We want an inverted microscope for cell culture labs: people who look at living cells through the floor of a dish or flask several times a day, in brightfield and phase contrast. Mid-priced, about 3,000 a year. It has to take 35 to 150 mm dishes, flasks and standard 127.76 x 85.48 mm plates, with at least 70 mm free above the stage. Cells sit anywhere from the stage surface to 4 mm above it. Allow 20 N for a full flask plus a resting hand.

It takes bought infinity phase objectives, 4x to 40x, four at hand (RMS thread 20.32 x 0.706 mm, 45 mm from shoulder to specimen), and 10x eyepieces with 30 mm barrels and a 20 mm field. A cell centred at 10x must still be in view at 40x. Users need to set focus to 2 µm and have it stay there. Eye spacing 58 to 72 mm, eyepieces 350 to 450 mm above the bench. I'd like a lighting aperture of 0.30. The light must also come down at least 50 mm for shallow dishes, and it must never drop onto the cells when somebody loosens it.

Bench space is 350 mm wide and 650 mm deep, everything that moves included, with a shelf 650 mm up. Keep it under 10 kg so that one person can carry it. Mains is 100 to 240 V through a standard C14 inlet. Medium gets spilled on these all the time, so keep it away from the mains parts, and everything people touch gets wiped with 70% ethanol.

---

**What moves, and what stays still**

The vessel is loose and full of liquid, so I keep the stage fixed and lift the objectives. Lifting the stage would mean lifting the lamp too: 14 N of illuminator and 20 N of vessel and hand, before the stage's own weight. The nosepiece with its slide weighs about 10 N.

The stage top is 200 mm above the bench and 262 x 212 mm in size. A plate lying crosswise needs 86 mm behind the axis to bring its front edge into view, and the lamp's arm starts 114 mm behind it. Sideways the plate overhangs by 22 mm, but stays supported.

The focal plane runs from 196.5 to 204.2 mm with 7.7 mm of stroke, which covers the stage surface and 4.2 mm above it.

**Bringing the image back up to the eyes**

Light leaves the objective downward, passes a 200 mm tube lens in the stand's deck and meets one mirror tilted 22.5°, which sends it up at 45°. From the mirror to the eyeguards is 530 mm. At 30° the eyes would be at about 285 mm and at 60° at about 480 mm, both outside the range; 45° puts them near 400 mm.

The tube lens forms its image about 116 mm past the mirror, far short of the eyepieces. A lens long enough to reach them would give nearly three times the magnification. So a relay of two 150 mm doublets and one 200 mm doublet carries the image on at about 1:1.

For eye spacing I choose two arms hinged on the incoming beam, each with an 18 mm prism that shifts the light by 38 mm. Sliding tubes would be simpler, but from 58 to 72 mm each path grows by 7 mm and the focus goes with it. Wave washers hold the arms where they are set.

**Keeping the cell in view**

A 40x objective shows 20/40 = 0.5 mm, so the turret has 0.25 mm to spare. On a plain stud 17 mm long with 0.1 mm of play it would tilt by 0.006 rad, which is 0.26 mm at the specimen, 45 mm up. Instead the turret runs on twelve 3 mm balls at 35 mm radius, between hardened steel races, with a 65 N spring taking out the play. A sprung ball drops into four dimples.

The turret's axis leans 20°. With an upright axis all four objectives would stand equally high, and at the top of the stroke a 40 mm one reaches 199.2 mm, through the stage plate. Leaning, only the working one stands upright under the hole.

**Two speeds on one axis**

The nosepiece rides on a bought miniature ball rail, preloaded, so there is no gib to adjust. A 24-tooth pinion of module 0.5 lifts it by 37.7 mm a turn. The weight asks 10 N x 6 mm = 60 N mm. A wave washer pressing with 49 N at 12 mm radius holds about 88 N mm at friction 0.15, and a threaded ring lets the user add to that.

Fine focus needs roughly 190:1 inside a 56 mm knob. On two axes the train comes back to the pinion only after an even number of meshes. Two would need 193-tooth wheels, which reach 80 mm from the axis. Four meshes of 14:52 at module 0.4 reach 24 mm and fit. They give 0.198 mm a turn, so 2 µm is 3.6° of knob. Weight keeps the rack on one flank. A pin in the far hub ends the stroke in a curved slot in the stand, before the slide or carrier strikes anything.

**The light, and why it stays up**

A 5 W LED, an aspheric collector and a diffuser feed a condenser of two stock plano-convex lenses, 100 and 200 mm, with vertices 11.5 mm apart: 1/f = 1/100 + 1/200 − 11.5/20,000, so f is 69 mm. Three phase rings and an open window sit in its focal plane on a slider with four clicks. The rings therefore keep their angle at any lamp height. The condenser shifts 0.5 mm each way to centre them.

The lamp tube slides 65 mm in a collar. A thumb screw clamps it, but the clamp can't be the only thing that holds it. A sprung pad presses the tube with 112 N, and pad and collar together drag with 112 x (0.15 + 0.2) = 39 N against 14 N of weight. With 64 N the drag would fall to 16 N at friction 0.1 and 0.15, a thin margin. The price is about 53 N to push the lamp up.

**Making 3,000 a year**

- Stand, stage, carrier, tube housing and binocular arms are die-cast A380, mostly with 2 to 4 mm walls and draft, and milled on seats, bores and slots. Sand casting would need thicker walls and more milling.
- The lamp arm is curved and hollow for the cable, which no die slide can form. It is A356 from a gravity die with a sand core.
- Cells, hubs and most tubes and rings are turned from aluminium or brass. Races are turned, hardened and ground. Gears are hobbed.
- Knobs and rear cover are injection moulded. Lids, insert and bottom cover are laser cut.
- Bought: objectives, eyepieces, lenses, prisms, iris, ball rail, LED, 12 V supply, switch and inlet.

Against spills, the openings in the deck have 5 mm kerbs, the arm's foot sits on an O-ring and the lamp cable passes the stage in a sealing grommet. Liquid runs out at the open sides, on the near one over the switch. A lit mains switch would get wet there, and its lamp may stay dark at 100 V. So the switch is an unlit, sealed one in the 12 V output, and the supply stays live until unplugged.

**Order of assembly**

The head is built on the bench and screwed on from inside the stand, then the tube lens goes in. The focus guide follows with its rail, slide, rack and mirror, then sleeve, pinion, gears and knobs. Next come the nosepiece and objectives. Arm and lamp are joined to the stage before the stage goes on. Mirror, condenser and eyepiece sleeves are aligned while the stand is still open below. Electrics, bottom cover and rear cover come last.

**Check against the brief**

- Vessels: met for the dishes and plates, and for flasks under 80 mm tall. A 150 mm dish has to be turned to bring its whole rim into view.
- Free height 70 mm: met, 80 mm with the lamp up.
- Cells 0 to 4 mm above the stage: met, 4.2 mm.
- 20 N on the stage: met. The insert is only 0.8 mm thick so that objectives can swing beneath it. A plain disc that thin on its 82 mm opening sags about 0.19 mm under 20 N at its centre, and the hole adds about a third, which makes 0.25 mm. With 4.5 mm of focus above the stage the longest objective would clear the insert by an estimated 0.2 mm, and leaning on it while changing objectives up there might cause a touch. The slot in the stand therefore ends the lift 0.3 mm lower, for 0.5 mm of clearance. Under load 0.25 mm of it is left, provided the bought 40x is no longer than the 40 mm drawn; its maker must confirm that.
- Objectives and eyepieces: met; four RMS ports and 30 mm sleeves.
- Brightfield and phase contrast: the open window and three rings are drawn. Whether rings at apertures of 0.05, 0.13 and 0.19 suit the objectives' phase plates isn't shown, and must be checked against their data.
- Cell in view from 10x to 40x: to be tested.
- Focus to 2 µm: met by the gearing. Holding it is missed while a hand leans on a small dish: the insert's 0.25 mm at 20 N is about 12 µm per newton. It must be made stiffer before release, and still let the objectives pass. Drift with hands off is to be tested.
- Eye spacing: met, 2 x 38 x sin 46° = 54.7 mm to 2 x 38 x sin 81° = 75.1 mm.
- Eyepiece height: met, 383 to 421 mm over the head's whole swing.
- Aperture 0.30: missed. The fully open iris gives 16/69 = 0.23. 0.30 needs a 41 mm opening, wider than the mount's 38 mm bore, and with the lamp up its cone is 54 mm wide at the 50 mm lenses, so lenses, iris, mount and slider must grow. Or will 0.23 do, with stock lenses and a stock iris?
- Lamp travel 50 mm: met, 65 mm.
- Lamp never drops: to be tested. At friction 0.1 and 0.15 the drag is still 112 x 0.25 = 28 N, twice the weight. It takes about 53 N to push the lamp up; whether that lifts the back feet must be tried.
- Bench space: met. The slider sweeps 302 mm, the depth is about 570 mm with the head swung forward, which leaves 80 mm for the mains plug and its cord, and the height is 552 mm.
- Mass: met, about 8.25 kg.
- Mains: met. The C14 inlet feeds a 15 W supply for 100 to 240 V, with no switch between them, and the lamp circuit draws 12 V x 0.55 A = 6.6 W from it.
- Spills and ethanol: missed at the mains inlet; the rest is to be tested. The switch that spills run over is sealed and carries 12 V. But the stage's rear edge is 159 mm behind the axis and the inlet's flange reaches about 160 mm, so medium that runs off there drips on the inlet and its plug. The rear cover needs a sloping ledge above the inlet to lead it aside.
- Middle price: not costed; parts, tooling and assembly have yet to be priced for 3,000 a year, before release.

**An aperture that waits for you**

The wider condenser isn't in the model that follows; it waits for your answer. The ledge above the mains inlet and the stiffer insert aren't in it either, and must be added before release. The lamp's brake must pass its trial before release.

design.py (build123d, millimetres) builds the pieces and their assembly, and ends with product, the parts list, where each made piece names the folder of its shop programs. Its other words: bodies: what moves as one, the first standing still; joins: how the copies of a body hold; joints: a tree, each at 0 in the pose drawn; stops: copies that meet at the end of a range; couples: gears, screws, belts and cables; followers: pushed along until they touch; springs: their two ends; order: each copy with the way it comes from, and how far; show: about six seconds of the product at work; pushed: stays until it is moved on; bends: pressed aside as the other moves; carries: the load of its use; yearly: how many are made in a year; spec: the ratings, loads, sizes and flows of such a product; harnesses: wires and cables with their ends, holds and runs, cut to length. Part 1 of 4:

FILE: design.py
"""Inverted cell culture microscope. The optical axis is z; the user sits at -x."""
import math
from functools import cache

from build123d import *


def sin(angle):
    return math.sin(math.radians(angle))


def cos(angle):
    return math.cos(math.radians(angle))


def tan(angle):
    return math.tan(math.radians(angle))


def polar(radius, angle):
    return radius * cos(angle), radius * sin(angle)


UP, DOWN = (0, 0, 1), (0, 0, -1)
LOW = (Align.CENTER, Align.CENTER, Align.MIN)
COARSE = {2: 0.4, 3: 0.5, 4: 0.7, 5: 0.8, 6: 1}  # ISO pitches
FINE = 0.75  # pitch of the tubes' and cells' threads
RUN_OUT, RELIEF = 1.4, 1.2  # plain length behind an inside thread, groove behind an outside one
SINK = 2.24  # ISO 10642 head, in screw diameters
TIGHT = 0.02  # holes for dowel pins are reamed so much under size


def hole(at, along, d, depth, tap=0, sink=0, ream=False):
    """A drilled hole: depth at full size, the length that is tapped, the countersink's diameter."""
    return dict(at=tuple(at), along=tuple(along), d=d, depth=depth, tap=tap, sink=sink, ream=ream)


def radial(radius, angle, z, *sizes, **more):
    """A hole from that radius toward the axis."""
    return hole((*polar(radius, angle), z), (*polar(-1, angle), 0), *sizes, **more)


def thread(d, pitch, start, end, male, place=Pos()):
    return {"male": male, "d": d, "pitch": pitch, "from": tuple((place * Pos(0, 0, start)).position), "to": tuple((place * Pos(0, 0, end)).position)}


def spigot(d, pitch, root, tip):
    """Profile of an outside thread with its relief, from the shoulder to the tip."""
    way, neck = math.copysign(1, tip - root), d / 2 - 0.8 * pitch
    return [(neck, root), (neck, root + way * RELIEF), (d / 2, root + way * RELIEF), (d / 2, tip - way * 0.4), (d / 2 - 0.4, tip)]


def socket(d, mouth, end):
    """Profile of a fine inside thread with its run-out, from the mouth inward."""
    core = (d - FINE) / 2
    return [(d / 2, mouth), (d / 2, end), (core, end), (core, end + math.copysign(RUN_OUT, end - mouth))]


def dovetail(d, screw, length):
    """Profile of a ring dovetail under a shoulder at z = 0. Set screws, their own size below the shoulder, bear on its cone and draw it home."""
    neck = d / 2 - 0.4 * screw
    return [(neck, 0), (neck, -1.15 * screw), (d / 2, -1.85 * screw), (d / 2, -length)]


def lens_seat(d, mouth, seat, glass):
    """Profile of a bore for glass of that diameter and length, with the thread for its ring."""
    way = math.copysign(1, mouth - seat)
    start = socket(d + 2, mouth, seat + way * (glass + 2))
    return start + [(d / 2 + 0.05, start[-1][1]), (d / 2 + 0.05, seat)]


# Stand
RIM, DECK, SEAT, TOP = 9.5, 113, 179, 199  # heights: underside, floor of the bay, under the stage, front column
WALL, REAR_WALL = 3, 5
HALF, SIDE_LEAN = 48, 2
REAR, REAR_LEAN = 151, 1.3
FRONT_CURVE = [(-243, 0), (-212.5, 81)]
BAY_FRONT = [(-66, 156), (-64.5, DECK)]
BAY_REAR = [(71, DECK), (80.5, 140), (96, SEAT)]
LEDGE = (-103.5, -92)
FLARE = [(0, 55.5, 108.5), (DECK, 68, 102.5), (SEAT + 5, 89.5, 99)]  # height, x where it leaves the side, half-width at the rear
REAR_WINDOW = (78, 74, 160)  # half-widths and height
COVER_SCREWS = [(x, side * y) for x, y in ((-220, 42.5), (10, 42.5), (100, 69)) for side in (-1, 1)]
STAGE_SCREWS = [(-96.5, 0), (139, -72), (139, 72)]
SWITCH_AT, SWITCH_CUT, SWITCH_SEAT = (34, 21), (19.4, 13.2), (24, 30, -6)  # the seat runs out at the rim
SWITCH_Y = -47
KERB = 5  # keeps spills out of the openings in the floor of the bay
DIMMER_AT, DIMMER_NOTCH = (-155, 34.5), (27, 22.5)

# Viewing path
MIRROR_Z, VIEW = 20, 45
BEAM = Pos(0, 0, MIRROR_Z) * Rot(0, -VIEW, 0)  # z runs from the mirror to the eyes
MIRROR = Pos(0, 0, MIRROR_Z) * Rot(0, -VIEW / 2, 0)
FACET, FACET_FOOT, FACET_HOLE = 215, -36.5, 40
HOUSING = BEAM * Pos(0, 0, FACET)
HOUSING_L, FLANGE_T, HOUSING_WALL = 157, 7, 2.2
HOUSING_BASE, HOUSING_TOP = (35.3, 37, 35), (33.4, 33.9, 13)  # radius in front, distance and half-width of the flat back
SEAM = [(-31, 12), (4.5, 73), (27, HOUSING_L - FLANGE_T - 0.9)]
HOUSING_SCREWS, TUBE_FOOT_SCREW = [(29.5, -28.5), (29.5, 28.5)], (-24, 0)
FACET_SCREWS = HOUSING_SCREWS + [TUBE_FOOT_SCREW]
VIEW_TUBE_D, VIEW_TUBE_WALL = 62, 1.5
TUBE_FOOT_L, TUBE_LAP = 10, 8  # the viewing tube is bonded over these lengths at its ends, and carries the head
HEAD = HOUSING * Pos(0, 0, HOUSING_L)
LENS_D, LENS_EDGE, NOSE, RING_T = 25, 4.2, 2.5, 2.5  # the inner optics
RELAY_D, RELAY_BORE, RELAY_THREAD = 36, 23, 34
RELAY_L, RELAY_LOW, RELAY_HIGH, SPACER_L = 243, -232, -80, 33  # length and lens seats, down from the head's face: a 1:1 relay for a 20 mm field
CELL_THREAD, CELL_SEAT, CELL_BOSS = 34, -10.5, 5
MIRROR_SIZE, MIRROR_PLATE_T = (24, 22, 2), 2
MIRROR_SCREWS = [(-3, -14.5), (-3, 14.5), (18, 0)]  # they aim the mirror, from below, before the stand is closed
MIRROR_SPRING = dict(wire=0.5, outer=4.5, active_coils=3, free_length=7.5, fitted_length=5)  # 8 N each
BRACKET_LEG, BRACKET_T, BRACKET_X, BRACKET_SCREWS = 50, 5, (-7, 22), (22, 46)
BRACKET_Z, BRACKET_NOTCH = MIRROR_SPRING["fitted_length"] - MIRROR_SIZE[2], (28, 22, 4)

# Binocular head
ARM_R, ARM_ANGLE = 38, 66  # eye spacing is 2 x ARM_R x sin(ARM_ANGLE)
LOWER_RANGE, UPPER_RANGE = (-20, 15), (-30, 40)
KNUCKLE_R, POD_R, NECK_HALF, POD_WALL, POD_ROUND = 24.5, 21, 12.8, 2.3, 14
ARM_H, SPLIT, COVER_T, LID_T, FLOOR = 70, 36.5, 5, 4, 3
SWING_GAP = 0.4
SHAFT_D, SHAFT_THREAD, CLEAR_BORE = 28.5, 27, 19
PRISM, PRISM_Z = 18, 8
PIN_D, PIN_R, COVER_PIN = 2.5, 21, 70  # stop pins
POD_SCREW_ANGLE, KNUCKLE_SCREW_ANGLE = 75, 125
POD_SCREWS = [(ARM_R + x, y) for x, y in (polar(17, side * POD_SCREW_ANGLE) for side in (-1, 1))]
KNUCKLE_SCREWS = [polar(21, side * KNUCKLE_SCREW_ANGLE) for side in (-1, 1)]
PRISM_SEAT, PRISM_RIBS, PRISM_POCKET = (21.8, 7), (22, 34), (26, 34)  # middle and length of the seat, ribs beside it, and the cut that trues them
PRISM_SCREW_X, PRISM_SCREW_Z = 32, (16, 60)  # a nylon tip holds each prism to its ribs; the lower arm's second hole is plugged
SLEEVE_D, SLEEVE_L = 36.5, 44
SLEEVE_DOVETAIL, LID_BORE, CENTRING = 22.5, 23.3, (10, 125, 270)
EYEPIECE_D, EYEPIECE_IN = 30, 28  # the 30 mm eyepiece standard
EYEGUARD_D, EYEGUARD = 41, (20, 40)
LOWER, UPPER = HEAD * Rot(0, 0, ARM_ANGLE), HEAD * Rot(0, 0, -ARM_ANGLE)
EYES = [arm * Pos(ARM_R, 0, ARM_H + LID_T) for arm in (LOWER, UPPER)]

# Stage and arm
STAGE_L, STAGE_W, STAGE_X, STAGE_TOP, STAGE_T = 262, 212, 28, 200, 4
STAGE_RIB, STAGE_RIB_Z, STAGE_RIBS_X, STAGE_RIBS_Y = 2.2, SEAT + 4, (-68, 60, 108), (-50, 50)
RIB_RELIEF = (110, 5)  # the parked objectives pass under the near rib
INSERT_D, INSERT_T, INSERT_HOLE, STAGE_OPENING = 88, 0.8, 22, 82  # thin, so that the objectives swing under it in focus
BOW_CENTRE, BOW_R, BOW_D, BOW_WALL = (-167, 205), 303.5, 45, 4.5
FOOT_X = BOW_CENTRE[0] + BOW_R
FOOT_SCREWS = [(FOOT_X + x, y) for x, y in (polar(15, a) for a in (60, 180, 300))]
FOOT_PINS = [(FOOT_X + x, y) for x, y in (polar(15, a) for a in (120, 240))]
SEAL_R, SEAL_CORD, SEAL_GROOVE = 19.75, 1.5, (2, 1.15)  # an O-ring under the arm's foot
CABLE_HOLE, CABLE_X, GROMMET_HOLE = 14, FOOT_X - 4, 8  # the stand's hole passes the lamp's plug; the stage's is sealed
COLLAR_D, COLLAR_BORE, COLLAR = 76, 69, (389, 453)
CLAMP_ANGLE, CLAMP_Z, CLAMP_BOSS = -45, 417, 2.5
GLIDE_ANGLE, GLIDE_Z = 122, 436
BRAKE_Z, PAD_D, PAD_L, PAD_TRAVEL = 407, 10, 5, 1  # a sprung pad presses the lamp tube to the collar; the two drag with 39 N, and carry the illuminator's 14 N
BRAKE_SPRING = dict(wire=1.5, outer=10, active_coils=3, free_length=13.5, fitted_length=9.5)  # 112 N
ARM_BUSH = Location(Plane((BOW_CENTRE[0] + (BOW_R + BOW_D / 2) * cos(48.5), 0, BOW_CENTRE[1] + (BOW_R + BOW_D / 2) * sin(48.5)), (0, 1, 0), (cos(70), 0, sin(70))))

# Illuminator
LAMP_D, LAMP_BORE, LAMP_L, LAMP_TRAVEL = 68.9, 60, 129, 65
MOUNT_SOCKET, DOVETAIL_L, DOVETAIL_PLAY = 66, 7, 0.08
MOUNT_SCREWS, CAP_SCREWS = (90, 210, 330), (45, 135)
BARREL_THREAD, THREAD_L = 60, 6
CAP_Z = COLLAR[0] + LAMP_L
CAP_H, CAP_CEILING, CAP_SEAT = 34, 23, 4.5
CAP_BUSH = Pos(35, 0, 10) * Rot(0, 110, 0)
CAP_SLOTS, CAP_SLOT = 20, (4, 3, 18)  # width, depth, inner radius
BIG_LENS, BIG_EDGE, DIFFUSER_T, LED_SCREW = 50, 2.6, 2, 8.5
MOUNT_D, MOUNT_Z, MOUNT_BORE = 84, 357, 38
MOUNT_H = COLLAR[0] - MOUNT_Z
IRIS_D, IRIS_T = 58, 6
IRIS_Z = MOUNT_H - DOVETAIL_L - 0.4 - IRIS_T
LEVER_D, LEVER_SLOT, LEVER_CHORD = 3, 3.5, 22
LEVER_SWING = round(math.degrees(math.acos(LEVER_CHORD / (IRIS_D / 2 + 0.05)) - math.asin(LEVER_D / IRIS_D)), 1)  # the slot's ends stop it, and spare its thread
PLATE_T, PLATE_H = 3.5, 10
PLATE_HOLE, PLATE_COUNTERBORE = 4, (7, 1.7)  # the condenser shifts 0.5 each way on its screws, to centre the rings' image
PLATE_SCREWS = [polar(37.5, a) for a in (-25, 25, 155, 205)]
BARREL_D, BARREL_Z, BARREL_SEAT = 66, STAGE_TOP + 80, 30.5
FRONT_LENS, BACK_LENS, CONDENSER_GAP = (2.9, 5.75), (2.5, 2.75), 20  # edge and bulge of each, and the spacer
CONDENSER_GLASS = FRONT_LENS[0] + CONDENSER_GAP + BACK_LENS[0]
BARREL_L = MOUNT_Z - PLATE_H - BARREL_Z
SLIDER_W, SLIDER_T, SLIDER_L, SLIDER_PITCH = 48, 14, 200, 34
SLIDER_PLAY, SLIDER_POCKET = 0.2, (40, 178, 8)
LINER, LINER_CORNER = (13.8, 50, 1.5), 4  # the plunger presses the slider against this strip
PLACES = [SLIDER_PITCH * (k - 1.5) for k in range(4)]
SLIDER = Pos(0, -PLACES[2], MOUNT_Z)
SLIDER_STOP = PLACES[3] + MOUNT_D / 2 + 2.9
STOP_D, STOP_T, STOP_DEPTH, STOP_RINGS = 30, 0.5, 3, (26, 7, 18)  # rings for Ph2, Ph0 and Ph1, at apertures of 0.19, 0.05 and 0.13
STOP_SEAT, STOP_WINDOW, OPEN_WINDOW = STOP_D + 0.1, STOP_D - 1.6, 36

# Nosepiece
TILT, PORT_R, SHOULDER_Z = 20, 25, 153
RMS, RMS_MALE, RMS_PITCH, PORT_SEAT = 20.32, 20.24, 0.706, 27.2  # RMS objective thread
NOSEPIECE = Pos(0, -PORT_R * cos(TILT), SHOULDER_Z - PORT_R * sin(TILT)) * Rot(TILT, 0, 0)
PORTS = [Rot(0, 0, 90 * k) * Pos(0, PORT_R, 0) * Rot(-TILT, 0, 0) for k in range(4)]
TURRET_R, TURRET_RIBS, SKIRT, TURRET_CROWN = 42.5, 72, -14, 6.1
RACE_R, RACE_Z, BALL_D, BALLS, CAGE_T = 36.6, -9.5, 3, 12, 1.5
RING_R, RING_TOP = 40.8, -8  # the hardened race in the turret
BALL_R, BALL_Z = RACE_R - BALL_D / 2, RACE_Z - BALL_D / 2
SUPPORT_TOP, SUPPORT_SEAT, STUD_D, STUD_SEAT = -11.5, -16.7, 10, 0
TURRET_SPRING = (16, 11, 3)
THRUST_D, THRUST_H, THRUST_WASHER = 18, 5.5, 1.7  # the ball bearing under that spring
RING_BORE, KEY_D, KEY_R, KEY_ANGLE = RACE_R - 5.5, 2.5, 31.5, 45  # a pin sets the ring's clicks to the ports
SUPPORT_SCREWS = [(x, y) for x in (-16, 16) for y in (7, 23.5)]
DETENT_R, DIMPLE, NOSE_GAP = 38.9, 0.8, 0.15  # the dimple's mouth in ball diameters
CARRIER_X, CARRIER_Y, CARRIER_Z = (-62.5, 34.5), (-27, 35), (115.5, 125)
WEDGE_Y, WEDGE_R = 3, 28

# Focus drive; along the knobs' axis z runs from the middle toward the near side
FOCUS_AT, STROKE, OVERRUN = (-90, 63), (-1.5, 6.2), 1  # its top keeps the objectives 0.5 mm under the insert as they swing
NEAR, FAR = (Pos(FOCUS_AT[0], 0, FOCUS_AT[1]) * Rot(turn, 0, 0) for turn in (90, -90))
GUIDE_X, GUIDE_Z, GUIDE_BACK, GUIDE_WEB, GUIDE_FACE = (-144, -4), (32, 104), 40, 5, 24
GUIDE_SCREWS = [(-28, 96), (-62, 96), (-138, 96), (-138, 38)]
RAIL_X, RAIL_SEAT, CHANNEL_W, SHOULDER = -43, 32, 22, 1.5  # rail, carriage and rack lie against milled shoulders
RAIL_W, RAIL_H, RAIL_SINK, RAIL_SCREWS = 9, 6.5, 3.5, (-30, -10, 10, 30)  # miniature profile rail, size 9
CARRIAGE_L, CARRIAGE_W, CARRIAGE_H, CARRIAGE_GAP = 39.9, 20, 10, 2
CARRIAGE_SCREWS, CARRIAGE_GRIP = [(x, y) for x in (-8, 8) for y in (-7.5, 7.5)], 5.5
RAIL = Location(Plane((RAIL_X, RAIL_SEAT, sum(GUIDE_Z) / 2), UP, (0, -1, 0)))
CARRIAGE = RAIL * Pos(5.5, 0)
SLIDE_X, SLIDE_Y, SLIDE_Z = (-80.5, -30.5), (11.5, 23.5), (50, 121)
POST_X, POST_Y = (RAIL_X - CARRIAGE_W / 2, SLIDE_X[1]), (SLIDE_Y[0], RAIL_SEAT - CARRIAGE_H)  # the part of the slide that rises into the bay
POST_AT, SLIDE_WINDOW = (sum(POST_X) / 2, sum(POST_Y) / 2), (26.5, 14.5)
SLIDE_SCREWS = [(POST_AT[0] + x, POST_AT[1]) for x in (-6, 6)]
RACK_MODULE, PINION_TEETH, RACK_SIZE, RACK_SEAT, RACK_Z, RACK_GAPS = 0.5, 24, (12, 5, 20), 17, 60.8, range(-7, 6)
PITCH_R, RACK_BACKLASH = RACK_MODULE * PINION_TEETH / 2, 0.08  # weight keeps the teeth on one flank
RACK_TIP = FOCUS_AT[0] + PITCH_R - RACK_MODULE
RACK_BACK = RACK_TIP + RACK_SIZE[0]
RACK_SCREWS = [(RACK_BACK - 3.2, RACK_Z + z) for z in (-6, 6)]
PINION_FACE = (-18, -11)
COARSE_RANGE = [round(math.degrees(z / PITCH_R), 2) for z in STROKE]
SLIDE_RANGE = (STROKE[0] - OVERRUN, STROKE[1] + OVERRUN)
END_PIN, END_SLOT = 120, 4  # a pin in the far hub ends the stroke and spares the rack's teeth
FOCUS_SLEEVE_D, FOCUS_THREAD, PINION_D, FINE_D = 18, 20, 13, 3
SLEEVE_WINDOW, SLEEVE_FLAT = (-18.5, -10.5, 4), 9.2
LOCK_Y, LOCK_FLAT = (GUIDE_FACE + GUIDE_BACK) / 2, (6, 8.5)  # the sleeve's set screw; width and radius of its flat, over the pinion's neck
RING_AT, TENSION_T, TAB_T, HUB_T, HUB_BOLTS = 47.5, 4, 1, 6, 16
END_ARC = [END_PIN - angle + side * math.degrees((END_SLOT - 3) / 2 / HUB_BOLTS) for angle, side in zip(COARSE_RANGE[::-1], (1, -1))]
MODULE, SMALL, LARGE, SHIFT, BACKLASH = 0.4, 14, 52, 0.3, 0.06
CENTRES = MODULE * (SMALL + LARGE) / 2
WHEEL_T, GEAR_STEP = 2.3, 2.5
KNOB_D, KNOB_END_D, KNOB_L, KNOB_WALL, FLUTES = 56, 53, 22, 2, 20
FINE_KNOB_D, FINE_KNOB_END_D, FINE_KNOB_L = 44, 37, 15
KNOB_SCREWS = [polar(HUB_BOLTS, a) for a in (60, 180, 300)]
WAVES = {"Tension spring": (28, 20.3, 0.3, 0.9), "Hinge spring": (34.6, 29, 0.4, 1.7)}  # outside, bore, sheet, free height
SQUEEZE = 0.2  # they sit so much under it, and push with 49 and 66 N
HUB_AT = RING_AT + TENSION_T + TAB_T + WAVES["Tension spring"][3] - SQUEEZE
HUB_FACE = HUB_AT + HUB_T
GEARS_AT = HUB_FACE + 1.6
KNOB_AT = HUB_AT - 1
FINE_KNOB_AT = KNOB_AT + KNOB_L + 0.2
FINE_HUB_D, FINE_HUB_L, FINE_FLAT = 10, 6.5, (4, 1.1)  # a set screw in each fine knob's hub bears on a flat of this width and radius
FINE_HUB_AT = FINE_KNOB_AT + FINE_KNOB_L - KNOB_WALL - FINE_HUB_L
FINE_SCREW_AT, FINE_END = FINE_HUB_AT + FINE_HUB_L / 2 - 0.25, FINE_HUB_AT + FINE_HUB_L - 0.3

COVER_SHEET, FOOT_H = 1.5, 8
FEET = [(x, side * y) for x, y in ((-203, 35), (130, 83)) for side in (-1, 1)]
PANEL_DEPTH, PANEL_LEAN, PANEL_WALL, PANEL_SIZE = 9, 3, 2, (107.5, 98.5, 168.5)
PANEL = Location(Plane((REAR + PANEL_DEPTH, 0, RIM), (0, 1, 0), (cos(PANEL_LEAN), 0, sin(PANEL_LEAN))))
PANEL_SCREWS = [(x, y) for x in (-86, 86) for y in (16, 140)]
PANEL_RIB, PANEL_RIBS_X, PANEL_RIBS_Y = 1.3, (24, 60), (16, 26, 74, 88)  # they frame the inlet and rest on the stand
EARTH_PIN_AT, BOND_AT, INLET_AT, INLET_CUT = (-88, 53), (91, 44), (42, 52), (27.5, 32)
LOCK_WASHER = (8, 4.3, 0.5)
INLET = PANEL * Pos(*INLET_AT)
SWITCH = Pos(SWITCH_AT[0], SWITCH_Y, SWITCH_AT[1]) * Rot(90, 0, 0)
SUPPLY, SUPPLY_HOLES = Pos(113, -28, RIM) * Rot(0, 0, 90), (-19.5, 19.5)
SUPPLY_WASHER = (7, 3.2, 0.5)  # the supply takes 2 mm of screw at most
EARTH_AT, NUT_T = (118, 62), 3.2
TIES = [(35, 22), (-60, 22), (-60, 35), (45, 35)]
BOARD_SIZE, BOARD_AT, BOARD_T, STANDOFF_L = (50, 56), (-171, 14), 1.6, 30
BOARD = Pos(*BOARD_AT, RIM + STANDOFF_L + BOARD_T) * Rot(180, 0, 0)  # parts hang down
STANDOFFS = [(-178, 37), (-191, -9), (-151, -9)]
POT = Pos(*DIMMER_AT, RIM + STANDOFF_L) * Rot(180, 0, 0) * Rot(0, 0, 180)
POT_PINS, POT_LUGS, POT_HOLES, POT_END = [(x, -7.5) for x in (-2.5, 0, 2.5)], [(-4.8, 0), (4.8, 0)], (1.1, 2.2), 25
POT_KNURL = 5.8  # the 6 mm shaft's splines, at half their height
WHEEL_D, WHEEL_H = 32, 8.5

# Inside the bought switch, a sprung plunger in the rocker crosses a knife edge and tips the blade on it onto its contact; its seals aren't drawn
ROCKER_Z, ROCKER_TILT, ROCKER_BACK, ROCKER_STEM = 1, 10, 2, (4, 7.5)  # the stem's diameter and length
SWITCH_FLOOR, SWITCH_ROOM, SWITCH_WELL, SWITCH_PITCH = -11, (16.9, 11.3), 6, 7
SWITCH_TABS = {"in": -SWITCH_PITCH, "out": 0}
BLADE_SIZE, BLADE_NECK, BLADE_TILT, CONTACT_R = (16, 4.8, 0.5), 3.2, 12, 1
SWITCH_SPRING = dict(wire=0.35, outer=2.4, active_coils=9, free_length=7, fitted_length=5)  # 4 N
SWITCH_PLUNGER_R, SWITCH_PLUNGER_TRAVEL = 1.2, 0.6
SWITCH_SLOPE = ROCKER_TILT + BLADE_TILT  # what the plunger climbs from either end
BLADE_Z = SWITCH_FLOOR + (CONTACT_R + SWITCH_PITCH * sin(BLADE_TILT)) / cos(BLADE_TILT)
SWITCH_REACH = ((ROCKER_Z - BLADE_Z) * cos(BLADE_TILT) - BLADE_SIZE[2] - SWITCH_PLUNGER_R) / cos(SWITCH_SLOPE)  # from the pivot to the centre of the plunger's nose
EAR_H, EAR_X = 3.5, 2.75  # just clear of the stem at either end, so that the blade bears on its contact
ROCKER_OFF = SWITCH * Pos(0, 0, ROCKER_Z) * Rot(0, -ROCKER_TILT, 0)
BLADE_OFF = SWITCH * Pos(0, 0, BLADE_Z) * Rot(0, BLADE_TILT, 0)
SWITCH_PLUNGER = ROCKER_OFF * Pos(0, 0, -SWITCH_SPRING["fitted_length"])


def side_y(z):
    return HALF - (z - RIM) * tan(SIDE_LEAN)


def rear_x(z):
    return REAR - (z - RIM) * tan(REAR_LEAN)


def spot(place, *point):
    return tuple((place * Pos(*point)).position)


def way(place, *direction):
    return tuple(Vector(spot(place, *direction)) - place.position)


def turned(profile):
    with BuildPart() as part:
        with BuildSketch(Plane.XZ):
            Polygon(*profile, align=None)
        revolve(axis=Axis.Z)
    return part.part


def coil(spring):
    return tube(spring["outer"], spring["outer"] - 2 * spring["wire"], spring["fitted_length"])


def drills(holes):
    """What the holes take away."""
    cutters = []
    for h in holes:
        r = h["d"] / 2
        core = r - COARSE[h["d"]] / 2 if h["tap"] else r
        mouth = [(h["sink"] / 2 + 1, -1), (r, h["sink"] / 2 - r)] if h["sink"] else [(r, -1)]
        threaded = [(r, h["tap"]), (core, h["tap"])] if h["tap"] else []
        cutters.append(Plane(h["at"], z_dir=h["along"]) * turned([(0, -1), *mouth, *threaded, (core, h["depth"]), (0, h["depth"] + 0.6 * core)]))
    return cutters


def post(x, y, z, radius, length, draft):
    """A cast boss from its free end at z, which widens by the draft over its length; a negative length runs down."""
    return turned([(0, z), (radius, z), (radius + abs(length) * tan(draft), z + length), (0, z + length)]).moved(Pos(x, y))


def lug(x, y, z, toward, width, length):
    """A cast boss like a post, which runs out squarely into the wall that lies toward that angle."""
    with BuildPart() as boss:
        with BuildSketch(Plane.XY.offset(z)):
            with Locations(Pos(x, y) * Rot(0, 0, toward) * Pos(width / 2, 0)):
                RectangleRounded(2 * width, width, width / 4)
        extrude(amount=length, taper=-0.7)
    return boss.part


def roots(part, z):
    """The inside corners that lie at that height."""
    return [edge for edge in part.edges() if abs(edge.center().Z - z) < 0.01 and edge.is_interior]


def teeth(count, module, shift=0.0, backlash=BACKLASH, start=0.0):
    """Outline of an involute gear with a tooth at the angle start."""
    pitch = module * count / 2
    base, root, tip = pitch * cos(20), pitch + (shift - 1.25) * module, pitch + (shift + 1) * module
    involute = lambda r: math.sqrt(max(r * r / base**2 - 1, 0)) - math.acos(min(base / r, 1))
    half = lambda r: math.degrees((math.pi * module / 2 + 2 * shift * module * tan(20) - backlash) / (2 * pitch) + involute(pitch) - involute(r))
    flank = [root, (root + tip) / 2, tip]
    with BuildSketch() as outline:
        with BuildLine():
            for k in range(count):
                at = start + 360 * k / count
                rise, fall = ([polar(r, at + side * half(r)) for r in flank] for side in (-1, 1))
                ThreePointArc(*rise)
                Line(rise[-1], fall[-1])
                ThreePointArc(*fall[::-1])
                Line(fall[0], polar(root, at + 360 / count - half(root)))
        make_face()
    return outline.sketch


# ---------------------------------------------------------------- stand

@cache
def stand_body(inset=0, stock=0):
    """The stand's outside, or with an inset the room in it."""
    foot = spot(HOUSING, FACET_FOOT, 0, 0)
    brow = foot[0] + (TOP - foot[2]) / tan(VIEW)
    seat, back = SEAT + stock, REAR_WALL - WALL if inset else 0
    with BuildSketch(Plane.XZ) as side:
        with BuildLine():
            ThreePointArc(*FRONT_CURVE, (foot[0], foot[2]))
            Polyline((foot[0], foot[2]), (brow, TOP), (LEDGE[0] - 1, TOP), (LEDGE[0], seat), (LEDGE[1] - 1.13 * stock, seat), *BAY_FRONT, BAY_REAR[0])
            bay = ThreePointArc(*BAY_REAR[:2], (BAY_REAR[2][0] + 0.42 * stock, seat))
            Polyline(bay @ 1, (rear_x(seat) - back, seat), (rear_x(0) - back, 0), FRONT_CURVE[0])
        make_face()
        if inset:
            offset(amount=-inset, kind=Kind.INTERSECTION)
    with BuildPart() as body:
        for z, x, y in FLARE:
            slope = (y - side_y(z)) / (rear_x(z) - x)
            edge = lambda at: side_y(z) + slope * (at - x) - inset * math.hypot(1, slope)
            with BuildSketch(Plane.XY.offset(z - 1)):
                Polygon((x - 20, -edge(x - 20)), (REAR + 9, -edge(REAR + 9)), (REAR + 9, edge(REAR + 9)), (x - 20, edge(x - 20)), align=None)
        loft()
        with BuildSketch(Plane.YZ):
            Polygon(*[(s * (side_y(z) - inset), z) for s, z in ((-1, -2), (1, -2), (1, TOP + 2), (-1, TOP + 2))], align=None)
        extrude(amount=2 * REAR, both=True)
        extrude(side.sketch, amount=REAR, both=True, mode=Mode.INTERSECT)
        hidden = lambda p: p.Z < RIM - 4 or p.X > rear_x(p.Z) - 0.1 or abs(p.Z - seat) < 0.1
        if not inset:
            fillet([e for e in body.edges() if not hidden(e @ 0.5) and abs((e @ 0.5).Y) > 30 and (e @ 0.5).X < BAY_FRONT[1][0] + 0.1], 2.5)
            with BuildSketch(Plane.XY.offset(DECK + KERB)):
                with Locations(POST_AT):
                    RectangleRounded(SLIDE_WINDOW[0] + 4, SLIDE_WINDOW[1] + 4, 5)
            extrude(amount=-KERB - 1, taper=-3)
            fillet([e for e in roots(body, DECK) if abs(e.center().X - POST_AT[0]) < 18], 0.8)
        if stock:  # on the seat of the head
            with BuildSketch(Plane(HOUSING)):
                Rectangle(-2 * FACET_FOOT - 1, 2 * HOUSING_BASE[2] + 5)
            extrude(amount=stock, taper=VIEW + 5)
        split(bisect_by=Plane.XY.offset(RIM - stock - bool(inset)))
        if inset == WALL:
            fillet([e for e in body.edges() if (e @ 0.5).Z > RIM], 1)
    return body.part


def stand_casting(stock=0):
    with BuildPart() as inside:
        add([lug(x, y, RIM - stock, math.copysign(122 if x > FLARE[0][1] else 90, y), 6.5, TOP) for x, y in COVER_SCREWS])
        add([post(x, y, SEAT - 12, 4.5, 12, 3) for x, y in STAGE_SCREWS])
        add(post(0, 0, DECK - CELL_BOSS, CELL_THREAD / 2 + 3, CELL_BOSS - 1, 3))
        for x in {x for x, _ in GUIDE_SCREWS}:  # ribs that seat the focus guide
            with BuildSketch(Plane.XY.offset(GUIDE_Z[0])):
                with Locations((x, GUIDE_BACK + 9.5)):
                    Rectangle(7, 20)
            extrude(amount=TOP, taper=-0.7)
        add(stand_body(1.5), mode=Mode.INTERSECT)
    with BuildPart() as casting:
        add(stand_body(0, stock))
        add(stand_body(WALL), mode=Mode.SUBTRACT)
        add(inside.part)
        add(post(0, 0, DECK, CELL_THREAD / 2 - 1.3, -CELL_BOSS - 1, 3), mode=Mode.SUBTRACT)
        with BuildSketch(Plane.XY.offset(DECK + KERB)):
            with Locations(POST_AT):
                RectangleRounded(*SLIDE_WINDOW, 3)
        extrude(amount=-KERB - WALL - 1, taper=-3, mode=Mode.SUBTRACT)
        with BuildSketch(Plane.YZ.offset(rear_x(REAR_WINDOW[2]) - REAR_WALL - 1)):
            Polygon((-REAR_WINDOW[0], 0), (REAR_WINDOW[0], 0), REAR_WINDOW[1:], (-REAR_WINDOW[1], REAR_WINDOW[2]), align=None)
        extrude(amount=15, mode=Mode.SUBTRACT)
        with BuildSketch(Plane.XZ.offset(-GUIDE_BACK)):
            with Locations((DIMMER_AT[0], 0)):
                Trapezoid(DIMMER_NOTCH[0] + 1.5, DIMMER_NOTCH[1], 88, align=(Align.CENTER, Align.MIN))
        extrude(amount=-15, mode=Mode.SUBTRACT)
        with Locations((0, 0, RIM - stock)):
            Box(600, 300, 10, align=(Align.CENTER, Align.CENTER, Align.MAX), mode=Mode.SUBTRACT)
    return casting.part


def guide_screw_seat(z):
    return round(side_y(z) - 0.4, 1)


def panel_hole(x, y, d):
    """A tapped hole in the stand's rear frame, in line with one in the rear cover."""
    return hole(spot(PANEL, x, y, y * tan(PANEL_LEAN - REAR_LEAN) - PANEL_DEPTH), way(PANEL, *DOWN), d, 10, tap=8.5)


# Seats of the stand's own earth screw and of the earth pin
BOND, PIN_SEAT = (Location(Plane((rear_x(z), y, z), (0, 1, 0), (cos(REAR_LEAN), 0, sin(REAR_LEAN)))) for y, z in (BOND_AT, EARTH_PIN_AT))
STAND_HOLES = {
    "under": [hole((x, y, RIM), UP, 3, 10, tap=8) for x, y in COVER_SCREWS],
    "top": [hole((x, y, SEAT), DOWN, 5, 16, tap=14) for x, y in STAGE_SCREWS] + [hole((CABLE_X, 0, SEAT), DOWN, CABLE_HOLE, 4)],
    "facet": [hole(spot(HOUSING, x, y, 0), way(HOUSING, *DOWN), 5.5, 4) for x, y in FACET_SCREWS],
    "sides": [hole((FOCUS_AT[0], side_y(FOCUS_AT[1]), FOCUS_AT[1]), (0, -1, 0), FOCUS_SLEEVE_D + 0.05, 2 * HALF, ream=True)]  # both walls carry the focus sleeve
    + [hole((x, guide_screw_seat(z), z), (0, -1, 0), 4.5, 8) for x, z in GUIDE_SCREWS],
    "rear": [panel_hole(x, y, 3) for x, y in PANEL_SCREWS] + [hole(seat.position, way(seat, *DOWN), 4, 10, tap=8.5) for seat in (BOND, PIN_SEAT)],
}


def make_stand():
    with BuildPart() as stand:
        add(stand_casting())
        for x in {x for x, _ in GUIDE_SCREWS}:
            with Locations((x, GUIDE_BACK - 5, GUIDE_Z[0] - 1)):
                Box(12, 10, GUIDE_Z[1] - GUIDE_Z[0] + 1.5, align=LOW, mode=Mode.SUBTRACT)
        with Locations((0, 0, DECK)):
            Hole(CELL_THREAD / 2, CELL_BOSS + 1)
        with Locations(HOUSING):
            Cylinder(FACET_HOLE / 2, 2 * WALL + 2, mode=Mode.SUBTRACT)
        with BuildSketch(Plane(SWITCH)):
            with Locations((0, SWITCH_SEAT[2])):
                RectangleRounded(*SWITCH_SEAT[:2], 3)
        extrude(amount=2, mode=Mode.SUBTRACT)
        with BuildSketch(Plane(SWITCH)):
            RectangleRounded(*SWITCH_CUT, 0.75)
        extrude(amount=-4, mode=Mode.SUBTRACT)
        with Locations(*[Pos(x, guide_screw_seat(z), z) * Rot(-90, 0, 0) for x, z in GUIDE_SCREWS]):
            Cylinder(4, 2, align=LOW, mode=Mode.SUBTRACT)
        with BuildSketch(Plane(FAR).offset(HALF)):
            SlotArc(Edge.make_circle(HUB_BOLTS, start_angle=END_ARC[0], end_angle=END_ARC[1]), END_SLOT)
        extrude(amount=-2 * WALL, mode=Mode.SUBTRACT)
        add(drills(sum(STAND_HOLES.values(), [])), mode=Mode.SUBTRACT)
    return stand.part


def bottom_cover_outline():
    with BuildSketch() as outline:
        half = [(-238, HALF - 1.5), (FLARE[0][1] + 1.5, HALF - 1.5), (REAR - 1.5, FLARE[0][2] - 3.5)]
        Polygon(*[(x, -y) for x, y in half], *half[::-1], align=None)
        fillet(outline.vertices(), 3)
        with Locations(*COVER_SCREWS, *STANDOFFS, *[spot(SUPPLY, x, 0, 0)[:2] for x in SUPPLY_HOLES]):
            Circle(1.7, mode=Mode.SUBTRACT)
        with Locations(*FEET):
            Circle(2.1, mode=Mode.SUBTRACT)
        with Locations(EARTH_AT):
            Circle(2, mode=Mode.SUBTRACT)
        with Locations(*[(x, y + side) for x, y in TIES for side in (-3, 3)]):
            SlotOverall(6, 2, mode=Mode.SUBTRACT)
        with Locations((-95, -12), (105, 26)):  # vents
            with GridLocations(7, 1, 5, 1):
                SlotOverall(26, 2.5, rotation=90, mode=Mode.SUBTRACT)
    return outline.sketch


def make_bottom_cover():
    with BuildPart() as cover:
        extrude(bottom_cover_outline(), amount=COVER_SHEET)
    return cover.part


PANEL_RIM = Pos(0, 0, -PANEL_DEPTH / cos(REAR_LEAN) * cos(PANEL_LEAN - REAR_LEAN)) * Rot(PANEL_LEAN - REAR_LEAN, 0, 0)


def rear_cover_body(inset=0):
    low, high, tall = PANEL_SIZE
    with BuildPart() as body:
        with BuildSketch(Plane.XY.offset(-inset)) as face:
            Polygon((inset - low, inset + 0.5), (low - inset, inset + 0.5), (high - inset, tall - inset), (inset - high, tall - inset), align=None)
            fillet(face.vertices(), 4 - inset)
        extrude(amount=-PANEL_DEPTH - 2, taper=-2)
        fillet(body.edges().group_by(Axis.Z)[-1], 0.8 if inset else 1.8)
        split(bisect_by=Plane(PANEL_RIM).offset(-inset))
    return body.part


def make_rear_cover():
    low, high = PANEL_RIBS_Y[0], PANEL_RIBS_Y[-1]
    with BuildPart() as ribs:
        for at, size in [((0, y), (2 * PANEL_SIZE[0], PANEL_RIB)) for y in PANEL_RIBS_Y] + [((x, (low + high) / 2), (PANEL_RIB, high - low)) for x in PANEL_RIBS_X]:
            with BuildSketch(Plane.XY.offset(-PANEL_DEPTH)):
                with Locations(at):
                    Rectangle(*size)
            extrude(amount=PANEL_DEPTH, taper=-0.7)
        add(rear_cover_body(1), mode=Mode.INTERSECT)
    with BuildPart() as cover:
        add(rear_cover_body())
        add(rear_cover_body(PANEL_WALL), mode=Mode.SUBTRACT)
        add([post(x, y, -PANEL_DEPTH, 3.5, PANEL_DEPTH - 1, 1) for x, y in PANEL_SCREWS])
        fillet(roots(cover, -PANEL_WALL), 0.5)
        add(ribs.part)
        split(bisect_by=Plane(PANEL_RIM))
        add([post(x, y, 0, 1.7, -PANEL_DEPTH, 1) for x, y in PANEL_SCREWS], mode=Mode.SUBTRACT)
        with BuildSketch():
            with Locations(INLET_AT):
                RectangleRounded(*INLET_CUT, 2)  # for an IEC 60320 C14 inlet
            with Locations(spot(PANEL.inverse() * PIN_SEAT, 0, 0, PANEL_DEPTH - PANEL_WALL)[:2]):
                Circle(4.4)
            with Locations((0, 125)):
                with GridLocations(8, 1, 11, 1):
                    SlotOverall(36, 2.5, rotation=90)
        extrude(amount=-PANEL_WALL - 1, mode=Mode.SUBTRACT)
    return cover.part


EARTH_PIN = [(0, -6.5), *spigot(4, COARSE[4], 0, -6.5)[::-1], (4, 0), (4, 9), (3, 9), (3, 16), (2, 17), (0, 17)]  # 6 mm potential equalisation pin
EARTH_FLATS = (7, 5)  # for a spanner, under the cover


def make_earth_pin():
    with BuildPart() as pin:
        add(turned(EARTH_PIN))
        with GridLocations(EARTH_FLATS[0] + 2, 1, 2, 1):
            Box(2, 8, EARTH_FLATS[1], align=LOW, mode=Mode.SUBTRACT)
    return pin.part


# ---------------------------------------------------------------- stage and arm

def stage_body(stock=0):
    with BuildPart() as body:
        with BuildSketch(Plane.XY.offset(SEAT - stock)):
            with Locations((STAGE_X, 0)):
                RectangleRounded(STAGE_L, STAGE_W, 2.5)
        extrude(amount=STAGE_TOP + 2 * stock - SEAT, taper=1.2)
    return body.part


def stage_casting(stock=0):
    under = STAGE_TOP - STAGE_T
    with BuildPart() as casting:
        add(stage_body(stock))
        with BuildSketch(Plane.XY.offset(SEAT - stock)):
            with Locations((STAGE_X, 0)):
                RectangleRounded(STAGE_L - 2 * STAGE_T, STAGE_W - 2 * STAGE_T, 2.5)
        extrude(amount=STAGE_RIB_Z - SEAT + stock, taper=2.5, mode=Mode.SUBTRACT)
        with BuildPart(mode=Mode.SUBTRACT) as pockets:
            with BuildSketch(Plane.XY.offset(STAGE_RIB_Z)) as cells:
                with Locations((STAGE_X, 0)):
                    Rectangle(STAGE_L - 2 * STAGE_T - 1, STAGE_W - 2 * STAGE_T - 1)
                with Locations(*[(x, 0) for x in STAGE_RIBS_X]):
                    Rectangle(STAGE_RIB, STAGE_W, mode=Mode.SUBTRACT)
                with Locations(*[(STAGE_X, y) for y in STAGE_RIBS_Y]):
                    Rectangle(STAGE_L, STAGE_RIB, mode=Mode.SUBTRACT)
                fillet(cells.vertices(), 2.5)
            extrude(amount=under - STAGE_RIB_Z, taper=2.5)
            fillet(pockets.edges().group_by(Axis.Z)[-1], 1)
        add([post(x, y, SEAT - stock, 4.8, under - SEAT + 1, 2.5) for x, y in STAGE_SCREWS])
        add(post(0, 0, under - 1.5, INSERT_D / 2 + 2.5, 2, 5))
        fillet(roots(casting, under), 0.6)
        with BuildSketch(Plane.XZ.offset(-STAGE_RIBS_Y[0])):
            with Locations((0, STAGE_RIB_Z)):
                Trapezoid(*RIB_RELIEF, 45, align=(Align.CENTER, Align.MIN))
        extrude(amount=STAGE_RIB, both=True, mode=Mode.SUBTRACT)
        add([post(x, y, STAGE_TOP - 7, 2.1, SEAT - STAGE_TOP + 6, 2) for x, y in STAGE_SCREWS], mode=Mode.SUBTRACT)
        add(post(0, 0, STAGE_TOP + stock, STAGE_OPENING / 2 - 1, -8, 3), mode=Mode.SUBTRACT)
    return casting.part


STAGE_COUNTERBORE, STAGE_EDGE = (9, 6), 0.5
STAGE_HOLES = ([hole((x, y, STAGE_TOP), DOWN, 5.5, 22) for x, y in STAGE_SCREWS] + [hole((x, y, STAGE_TOP), DOWN, 5.5, 6) for x, y in FOOT_SCREWS]
               + [hole((FOOT_X, 0, STAGE_TOP), DOWN, GROMMET_HOLE, 6)])
STAGE_PINS = [hole((x, y, STAGE_TOP), DOWN, 3.05, 6, ream=True) for x, y in FOOT_PINS]


def make_stage():
    with BuildPart() as stage:
        add(stage_casting())
        chamfer(stage.faces().sort_by(Axis.Z)[-1].outer_wire().edges(), STAGE_EDGE)
        with Locations((0, 0, STAGE_TOP)):
            CounterBoreHole(STAGE_OPENING / 2, INSERT_D / 2 + 0.2, INSERT_T, 10)
        with Locations(*[(x, y, STAGE_TOP - STAGE_COUNTERBORE[1]) for x, y in STAGE_SCREWS]):
            Cylinder(STAGE_COUNTERBORE[0] / 2, 10, align=LOW, mode=Mode.SUBTRACT)
        add(drills(STAGE_HOLES + STAGE_PINS), mode=Mode.SUBTRACT)
    return stage.part


def make_stage_insert():
    with BuildPart() as insert:
        Cylinder(INSERT_D / 2, INSERT_T, align=LOW)
        Hole(INSERT_HOLE / 2)
    return insert.part


def across_bow(angle):
    return Pos(BOW_CENTRE[0], 0, BOW_CENTRE[1]) * Rot(0, -angle, 0) * Pos(BOW_R, 0)


def bow(diameter, start, end):
    """A length of the arm's arc, between two angles above the horizontal."""
    with BuildPart() as part:
        with BuildSketch(across_bow(start)):
            Circle(diameter / 2)
        revolve(axis=Axis((BOW_CENTRE[0], 0, BOW_CENTRE[1]), (0, -1, 0)), revolution_arc=end - start)
    return part.part


CLAMP = Rot(0, 0, CLAMP_ANGLE) * Pos(0, 0, CLAMP_Z) * Rot(0, 90, 0)
BRAKE, BRAKE_DEPTH = Pos(LAMP_D / 2, 0, BRAKE_Z) * Rot(0, 90, 0), PAD_L + BRAKE_SPRING["fitted_length"]


def arm_body(stock=0, draft=0):
    """The arm and its collar, solid; the end faces with stock, which falls away by the draft on both sides of y = 0."""
    roof = lambda z, side: [(y, z + side * (stock + (COLLAR_D / 2 - abs(y)) * tan(draft))) for y in (-side * 40, 0, side * 40)]
    with BuildPart() as body:
        with Locations((0, 0, COLLAR[0] - 5)):
            Cylinder(COLLAR_D / 2, COLLAR[1] - COLLAR[0] + 10, align=LOW)
        with BuildSketch(Plane.YZ):
            Polygon(*roof(COLLAR[0], -1), *roof(COLLAR[1], 1), align=None)
        extrude(amount=COLLAR_D, both=True, mode=Mode.INTERSECT)
        add(bow(BOW_D, -3, 52))
        add(CLAMP * turned([(0, 33), (13.5, 33), (4.5, COLLAR_D / 2 + CLAMP_BOSS), (0, COLLAR_D / 2 + CLAMP_BOSS)]))
        with BuildSketch(Plane.YZ):
            Polygon(*roof(STAGE_TOP, -1), *roof(COLLAR[1], 1), align=None)
        extrude(amount=BOW_R, both=True, mode=Mode.INTERSECT)
    return body.part


def arm_room():
    """The cable's way down the arm, past the brake's boss to a funnel in the foot."""
    with BuildPart() as room:
        with BuildSketch(Pos(FOOT_X, 0, STAGE_TOP + 17)):
            Circle(8)
        with BuildSketch(across_bow(6)):
            Circle(BOW_D / 2 - BOW_WALL)
        loft()
        add(bow(BOW_D - 2 * BOW_WALL, 6, 52))
        with Locations((FOOT_X, 0, STAGE_TOP - 20)):
            Cylinder(8, 37, align=LOW)
        split(bisect_by=Plane.XY.offset(COLLAR[1] - BOW_WALL), keep=Keep.BOTTOM)
        add(BRAKE * Pos(0, 0, -4) * tube(PAD_D + 8, 0, BRAKE_DEPTH + 8), mode=Mode.SUBTRACT)
    return room.part


def brake_pocket():
    return BRAKE * Pos(0, 0, -4) * tube(PAD_D + 0.8, 0, BRAKE_DEPTH + 4)


ARM_HOLES = {
    "foot": [hole((x, y, STAGE_TOP), UP, 5, 15, tap=12) for x, y in FOOT_SCREWS] + [hole((x, y, STAGE_TOP), UP, 3 - TIGHT, 8, ream=True) for x, y in FOOT_PINS],
    "collar": [radial(COLLAR_D / 2 + CLAMP_BOSS, CLAMP_ANGLE, CLAMP_Z, 5, 10, tap=8.5), hole(spot(ARM_BUSH, 0, 0, 0.5), way(ARM_BUSH, *DOWN), 6, 8)]
    + [radial(COLLAR_D / 2, a, GLIDE_Z, d, 7, tap=5.5) for a, d in ((-GLIDE_ANGLE, 3), (GLIDE_ANGLE, 4))],
}


def make_arm():
    with BuildPart() as arm:
        add(arm_body())
        add([arm_room(), brake_pocket()], mode=Mode.SUBTRACT)
        add(Pos(FOOT_X, 0, STAGE_TOP) * tube(2 * SEAL_R + SEAL_GROOVE[0], 2 * SEAL_R - SEAL_GROOVE[0], SEAL_GROOVE[1]), mode=Mode.SUBTRACT)
        with Locations((0, 0, COLLAR[0] - 1)):
            Cylinder(COLLAR_BORE / 2, LAMP_L, align=LOW, mode=Mode.SUBTRACT)
        add(drills(sum(ARM_HOLES.values(), [])), mode=Mode.SUBTRACT)
    return arm.part


CLAMP_SCREW = [(0, 0), (1.9, 0), (2.5, 0.6), (2.5, 14.5), (4, 14.5), (4.5, 15), (4.5, 23.5), (3.5, 24.5), (0, 24.5)]


def make_clamp_screw():
    return turned(CLAMP_SCREW)


BRAKE_PAD = [(0, 0), (PAD_D / 2, 0), (PAD_D / 2, PAD_L), (3.2, PAD_L), (3.2, BRAKE_DEPTH - PAD_TRAVEL), (0, BRAKE_DEPTH - PAD_TRAVEL)]


def make_brake_pad():
    """Its stem guides the spring, and keeps it from going solid when the pad is pushed back to let the lamp tube in."""
    return turned(BRAKE_PAD)


def make_brake_spring():
    return coil(BRAKE_SPRING)


# ---------------------------------------------------------------- illuminator

LAMP_TUBE = [(LAMP_BORE / 2, -DOVETAIL_L), *dovetail(MOUNT_SOCKET - DOVETAIL_PLAY, 3, DOVETAIL_L)[::-1], (LAMP_D / 2 - 0.3, 0), (LAMP_D / 2, 0.3), (LAMP_D / 2, LAMP_L), (LAMP_BORE / 2, LAMP_L)]
LAMP_HOLES = [radial(LAMP_D / 2, angle, LAMP_L - 3, 3, 7, tap=5.5) for angle in CAP_SCREWS]
LAMP_GROOVE = (4.2, 1.5)
GROOVE = Rot(0, 0, GLIDE_ANGLE) * Pos(LAMP_D / 2, 0, GLIDE_Z - COLLAR[0] + LAMP_TRAVEL / 2) * Rot(0, 90, 0)


def make_lamp_tube():
    with BuildPart() as tube:
        add(turned(LAMP_TUBE))
        with BuildSketch(Plane(GROOVE)):  # for the guide screw
            SlotCenterToCenter(LAMP_TRAVEL + 1, LAMP_GROOVE[0])
        extrude(amount=-LAMP_GROOVE[1], mode=Mode.SUBTRACT)
        add(drills(LAMP_HOLES), mode=Mode.SUBTRACT)
    return tube.part


CAP_GLASS = DIFFUSER_T + BIG_EDGE
LAMP_CAP = [(0, CAP_CEILING), (BIG_LENS / 2 - 1.5, CAP_CEILING), (BIG_LENS / 2 - 1.5, CAP_SEAT), *lens_seat(BIG_LENS, -DOVETAIL_L, CAP_SEAT, CAP_GLASS)[::-1],
            *dovetail(LAMP_BORE - DOVETAIL_PLAY, 3, DOVETAIL_L)[::-1], (39, 0), (39, 2), (35, 5), (35, CAP_H - 4.5), (34.3, CAP_H - 2), (32.5, CAP_H), (0, CAP_H)]
CAP_HOLES = {"lamp": [hole((0, y, CAP_CEILING), UP, 3, 7, tap=5.5) for y in (-LED_SCREW, LED_SCREW)], "cable": [hole(spot(CAP_BUSH, 0, 0, 1), way(CAP_BUSH, *DOWN), 6, 15)]}


def make_lamp_cap():
    width, depth, inner = CAP_SLOT
    with BuildPart() as cap:
        add(turned(LAMP_CAP))
        with BuildSketch(Plane.XY.offset(CAP_H)):
            with PolarLocations(inner + 10, CAP_SLOTS):
                SlotCenterToCenter(20, width)
        extrude(amount=-depth, mode=Mode.SUBTRACT)
        add(drills(sum(CAP_HOLES.values(), [])), mode=Mode.SUBTRACT)
    return cap.part


def ring_profile(d):
    """A ring for glass of that diameter: its nose bears on the glass at z = 0."""
    return [(d / 2 - 1.2, 0), (d / 2 - 0.1, 0), (d / 2 - 0.1, NOSE), (d / 2 + 1, NOSE), (d / 2 + 1, NOSE + RING_T), (d / 2 - 1.2, NOSE + RING_T)]

RING_SLOT = (1.5, 0.8)


def retaining_ring(d):
    with BuildPart() as ring:
        add(turned(ring_profile(d)))
        with Locations((0, 0, NOSE + RING_T - RING_SLOT[1])):
            Box(2 * d, RING_SLOT[0], RING_T, align=LOW, mode=Mode.SUBTRACT)
    return ring.part


def make_lens_ring():
    return retaining_ring(LENS_D)


def make_condenser_ring():
    return retaining_ring(BIG_LENS)


def make_diffuser():
    with BuildPart() as glass:
        Cylinder(BIG_LENS / 2 - 0.2, DIFFUSER_T, align=LOW)
    return glass.part


MOUNT = [(MOUNT_BORE / 2, 0), (MOUNT_D / 2, 0), (MOUNT_D / 2, MOUNT_H - 6), (COLLAR_D / 2, MOUNT_H), (MOUNT_SOCKET / 2, MOUNT_H), (MOUNT_SOCKET / 2, IRIS_Z + IRIS_T),
         (IRIS_D / 2 + 0.05, IRIS_Z + IRIS_T), (IRIS_D / 2 + 0.05, IRIS_Z), (MOUNT_BORE / 2, IRIS_Z)]
MOUNT_HOLES = {
    "plate": [hole((x, y, 0), UP, 3, 9, tap=7) for x, y in PLATE_SCREWS],
    "side": [radial(MOUNT_D / 2, 0, SLIDER_T / 2, 4, 21, tap=19.5), radial(MOUNT_D / 2, 0, IRIS_Z + IRIS_T / 2, 3, 15.5, tap=14)]
    + [radial(MOUNT_D / 2 - 1, angle, MOUNT_H - 3, 3, 11, tap=9.5) for angle in MOUNT_SCREWS],
}


def make_condenser_mount():
    with BuildPart() as mount:
        add(turned(MOUNT))
        Box(SLIDER_W + 2 * SLIDER_PLAY, SLIDER_L, SLIDER_T + SLIDER_PLAY, align=LOW, mode=Mode.SUBTRACT)
        with BuildSketch(Pos(-SLIDER_W / 2 - LINER[2], 0)):  # recess for the liner, with its corners relieved
            Rectangle(LINER[2], LINER[1] + 0.2, align=(Align.MIN, Align.CENTER))
            with GridLocations(1, LINER[1] + 0.2 - LINER_CORNER, 1, 2):
                Circle(LINER_CORNER / 2)
        extrude(amount=SLIDER_T + SLIDER_PLAY, mode=Mode.SUBTRACT)
        with Locations((-LEVER_CHORD - 15, 0, IRIS_Z + IRIS_T / 2)):
            Box(30, MOUNT_D, LEVER_SLOT, mode=Mode.SUBTRACT)
        add(drills(sum(MOUNT_HOLES.values(), [])), mode=Mode.SUBTRACT)
    return mount.part


def make_slider_liner():
    with BuildPart() as liner:
        Box(*LINER, align=LOW)
    return liner.part


IRIS_LEVER = [(0, -3.5), (0.7, -3.5), (1, -3.2), (1, 0), (LEVER_D / 2, 0), (LEVER_D / 2, 30.5), (1, 31), (0, 31)]


def make_iris_lever():
    return turned(IRIS_LEVER)


SLIDER_PLATE = [(MOUNT_BORE / 2, 0), (MOUNT_BORE / 2, THREAD_L + RUN_OUT - PLATE_H), *socket(BARREL_THREAD, -PLATE_H, THREAD_L - PLATE_H)[::-1],
                (BARREL_D / 2 - 0.4, -PLATE_H), (BARREL_D / 2, 0.4 - PLATE_H), (BARREL_D / 2, -PLATE_T), (MOUNT_D / 2, -PLATE_T), (MOUNT_D / 2, 0)]
PLATE_HOLES = [hole((x, y, -PLATE_T), UP, PLATE_HOLE, 5) for x, y in PLATE_SCREWS]


def make_slider_plate():
    with BuildPart() as plate:
        add(turned(SLIDER_PLATE))
        with Locations(*[(x, y, -PLATE_T) for x, y in PLATE_SCREWS]):
            Cylinder(PLATE_COUNTERBORE[0] / 2, PLATE_COUNTERBORE[1], align=LOW, mode=Mode.SUBTRACT)
        add(drills(PLATE_HOLES), mode=Mode.SUBTRACT)
    return plate.part


BARREL = [*lens_seat(BIG_LENS, 0, BARREL_SEAT, CONDENSER_GLASS)[::-1], (BARREL_D / 2 - 3.5, 0), (BARREL_D / 2, 3.5), (BARREL_D / 2, BARREL_L - 0.4), (BARREL_D / 2 - 0.4, BARREL_L),
          *spigot(BARREL_THREAD, FINE, BARREL_L, BARREL_L + THREAD_L - 0.4), (26.5, BARREL_L + THREAD_L - 0.4), (26.5, BARREL_SEAT + 3), (BIG_LENS / 2 - 1.2, BARREL_SEAT + 3), (BIG_LENS / 2 - 1.2, BARREL_SEAT)]
CONDENSER_SPACER = [(BIG_LENS / 2 - 1.2, 0), (BIG_LENS / 2 - 0.05, 0), (BIG_LENS / 2 - 0.05, CONDENSER_GAP), (BIG_LENS / 2 - 1.2, CONDENSER_GAP)]


def make_condenser_barrel():
    return turned(BARREL)


def make_condenser_spacer():
    return turned(CONDENSER_SPACER)


def dimple(ball):
    """A 120 degree dimple for a plunger's ball, in a face at z = 0."""
    r = DIMPLE * ball / 2
    return turned([(0, 0), (r, 0), (0, -r / tan(60))])


SLIDER_HOLES = [hole((0, side * SLIDER_STOP, SLIDER_T), DOWN, 3, 9, tap=7) for side in (-1, 1)]
SLIDER_DIMPLES = [Pos(SLIDER_W / 2, y, SLIDER_T / 2) * Rot(0, 90, 0) for y in PLACES]
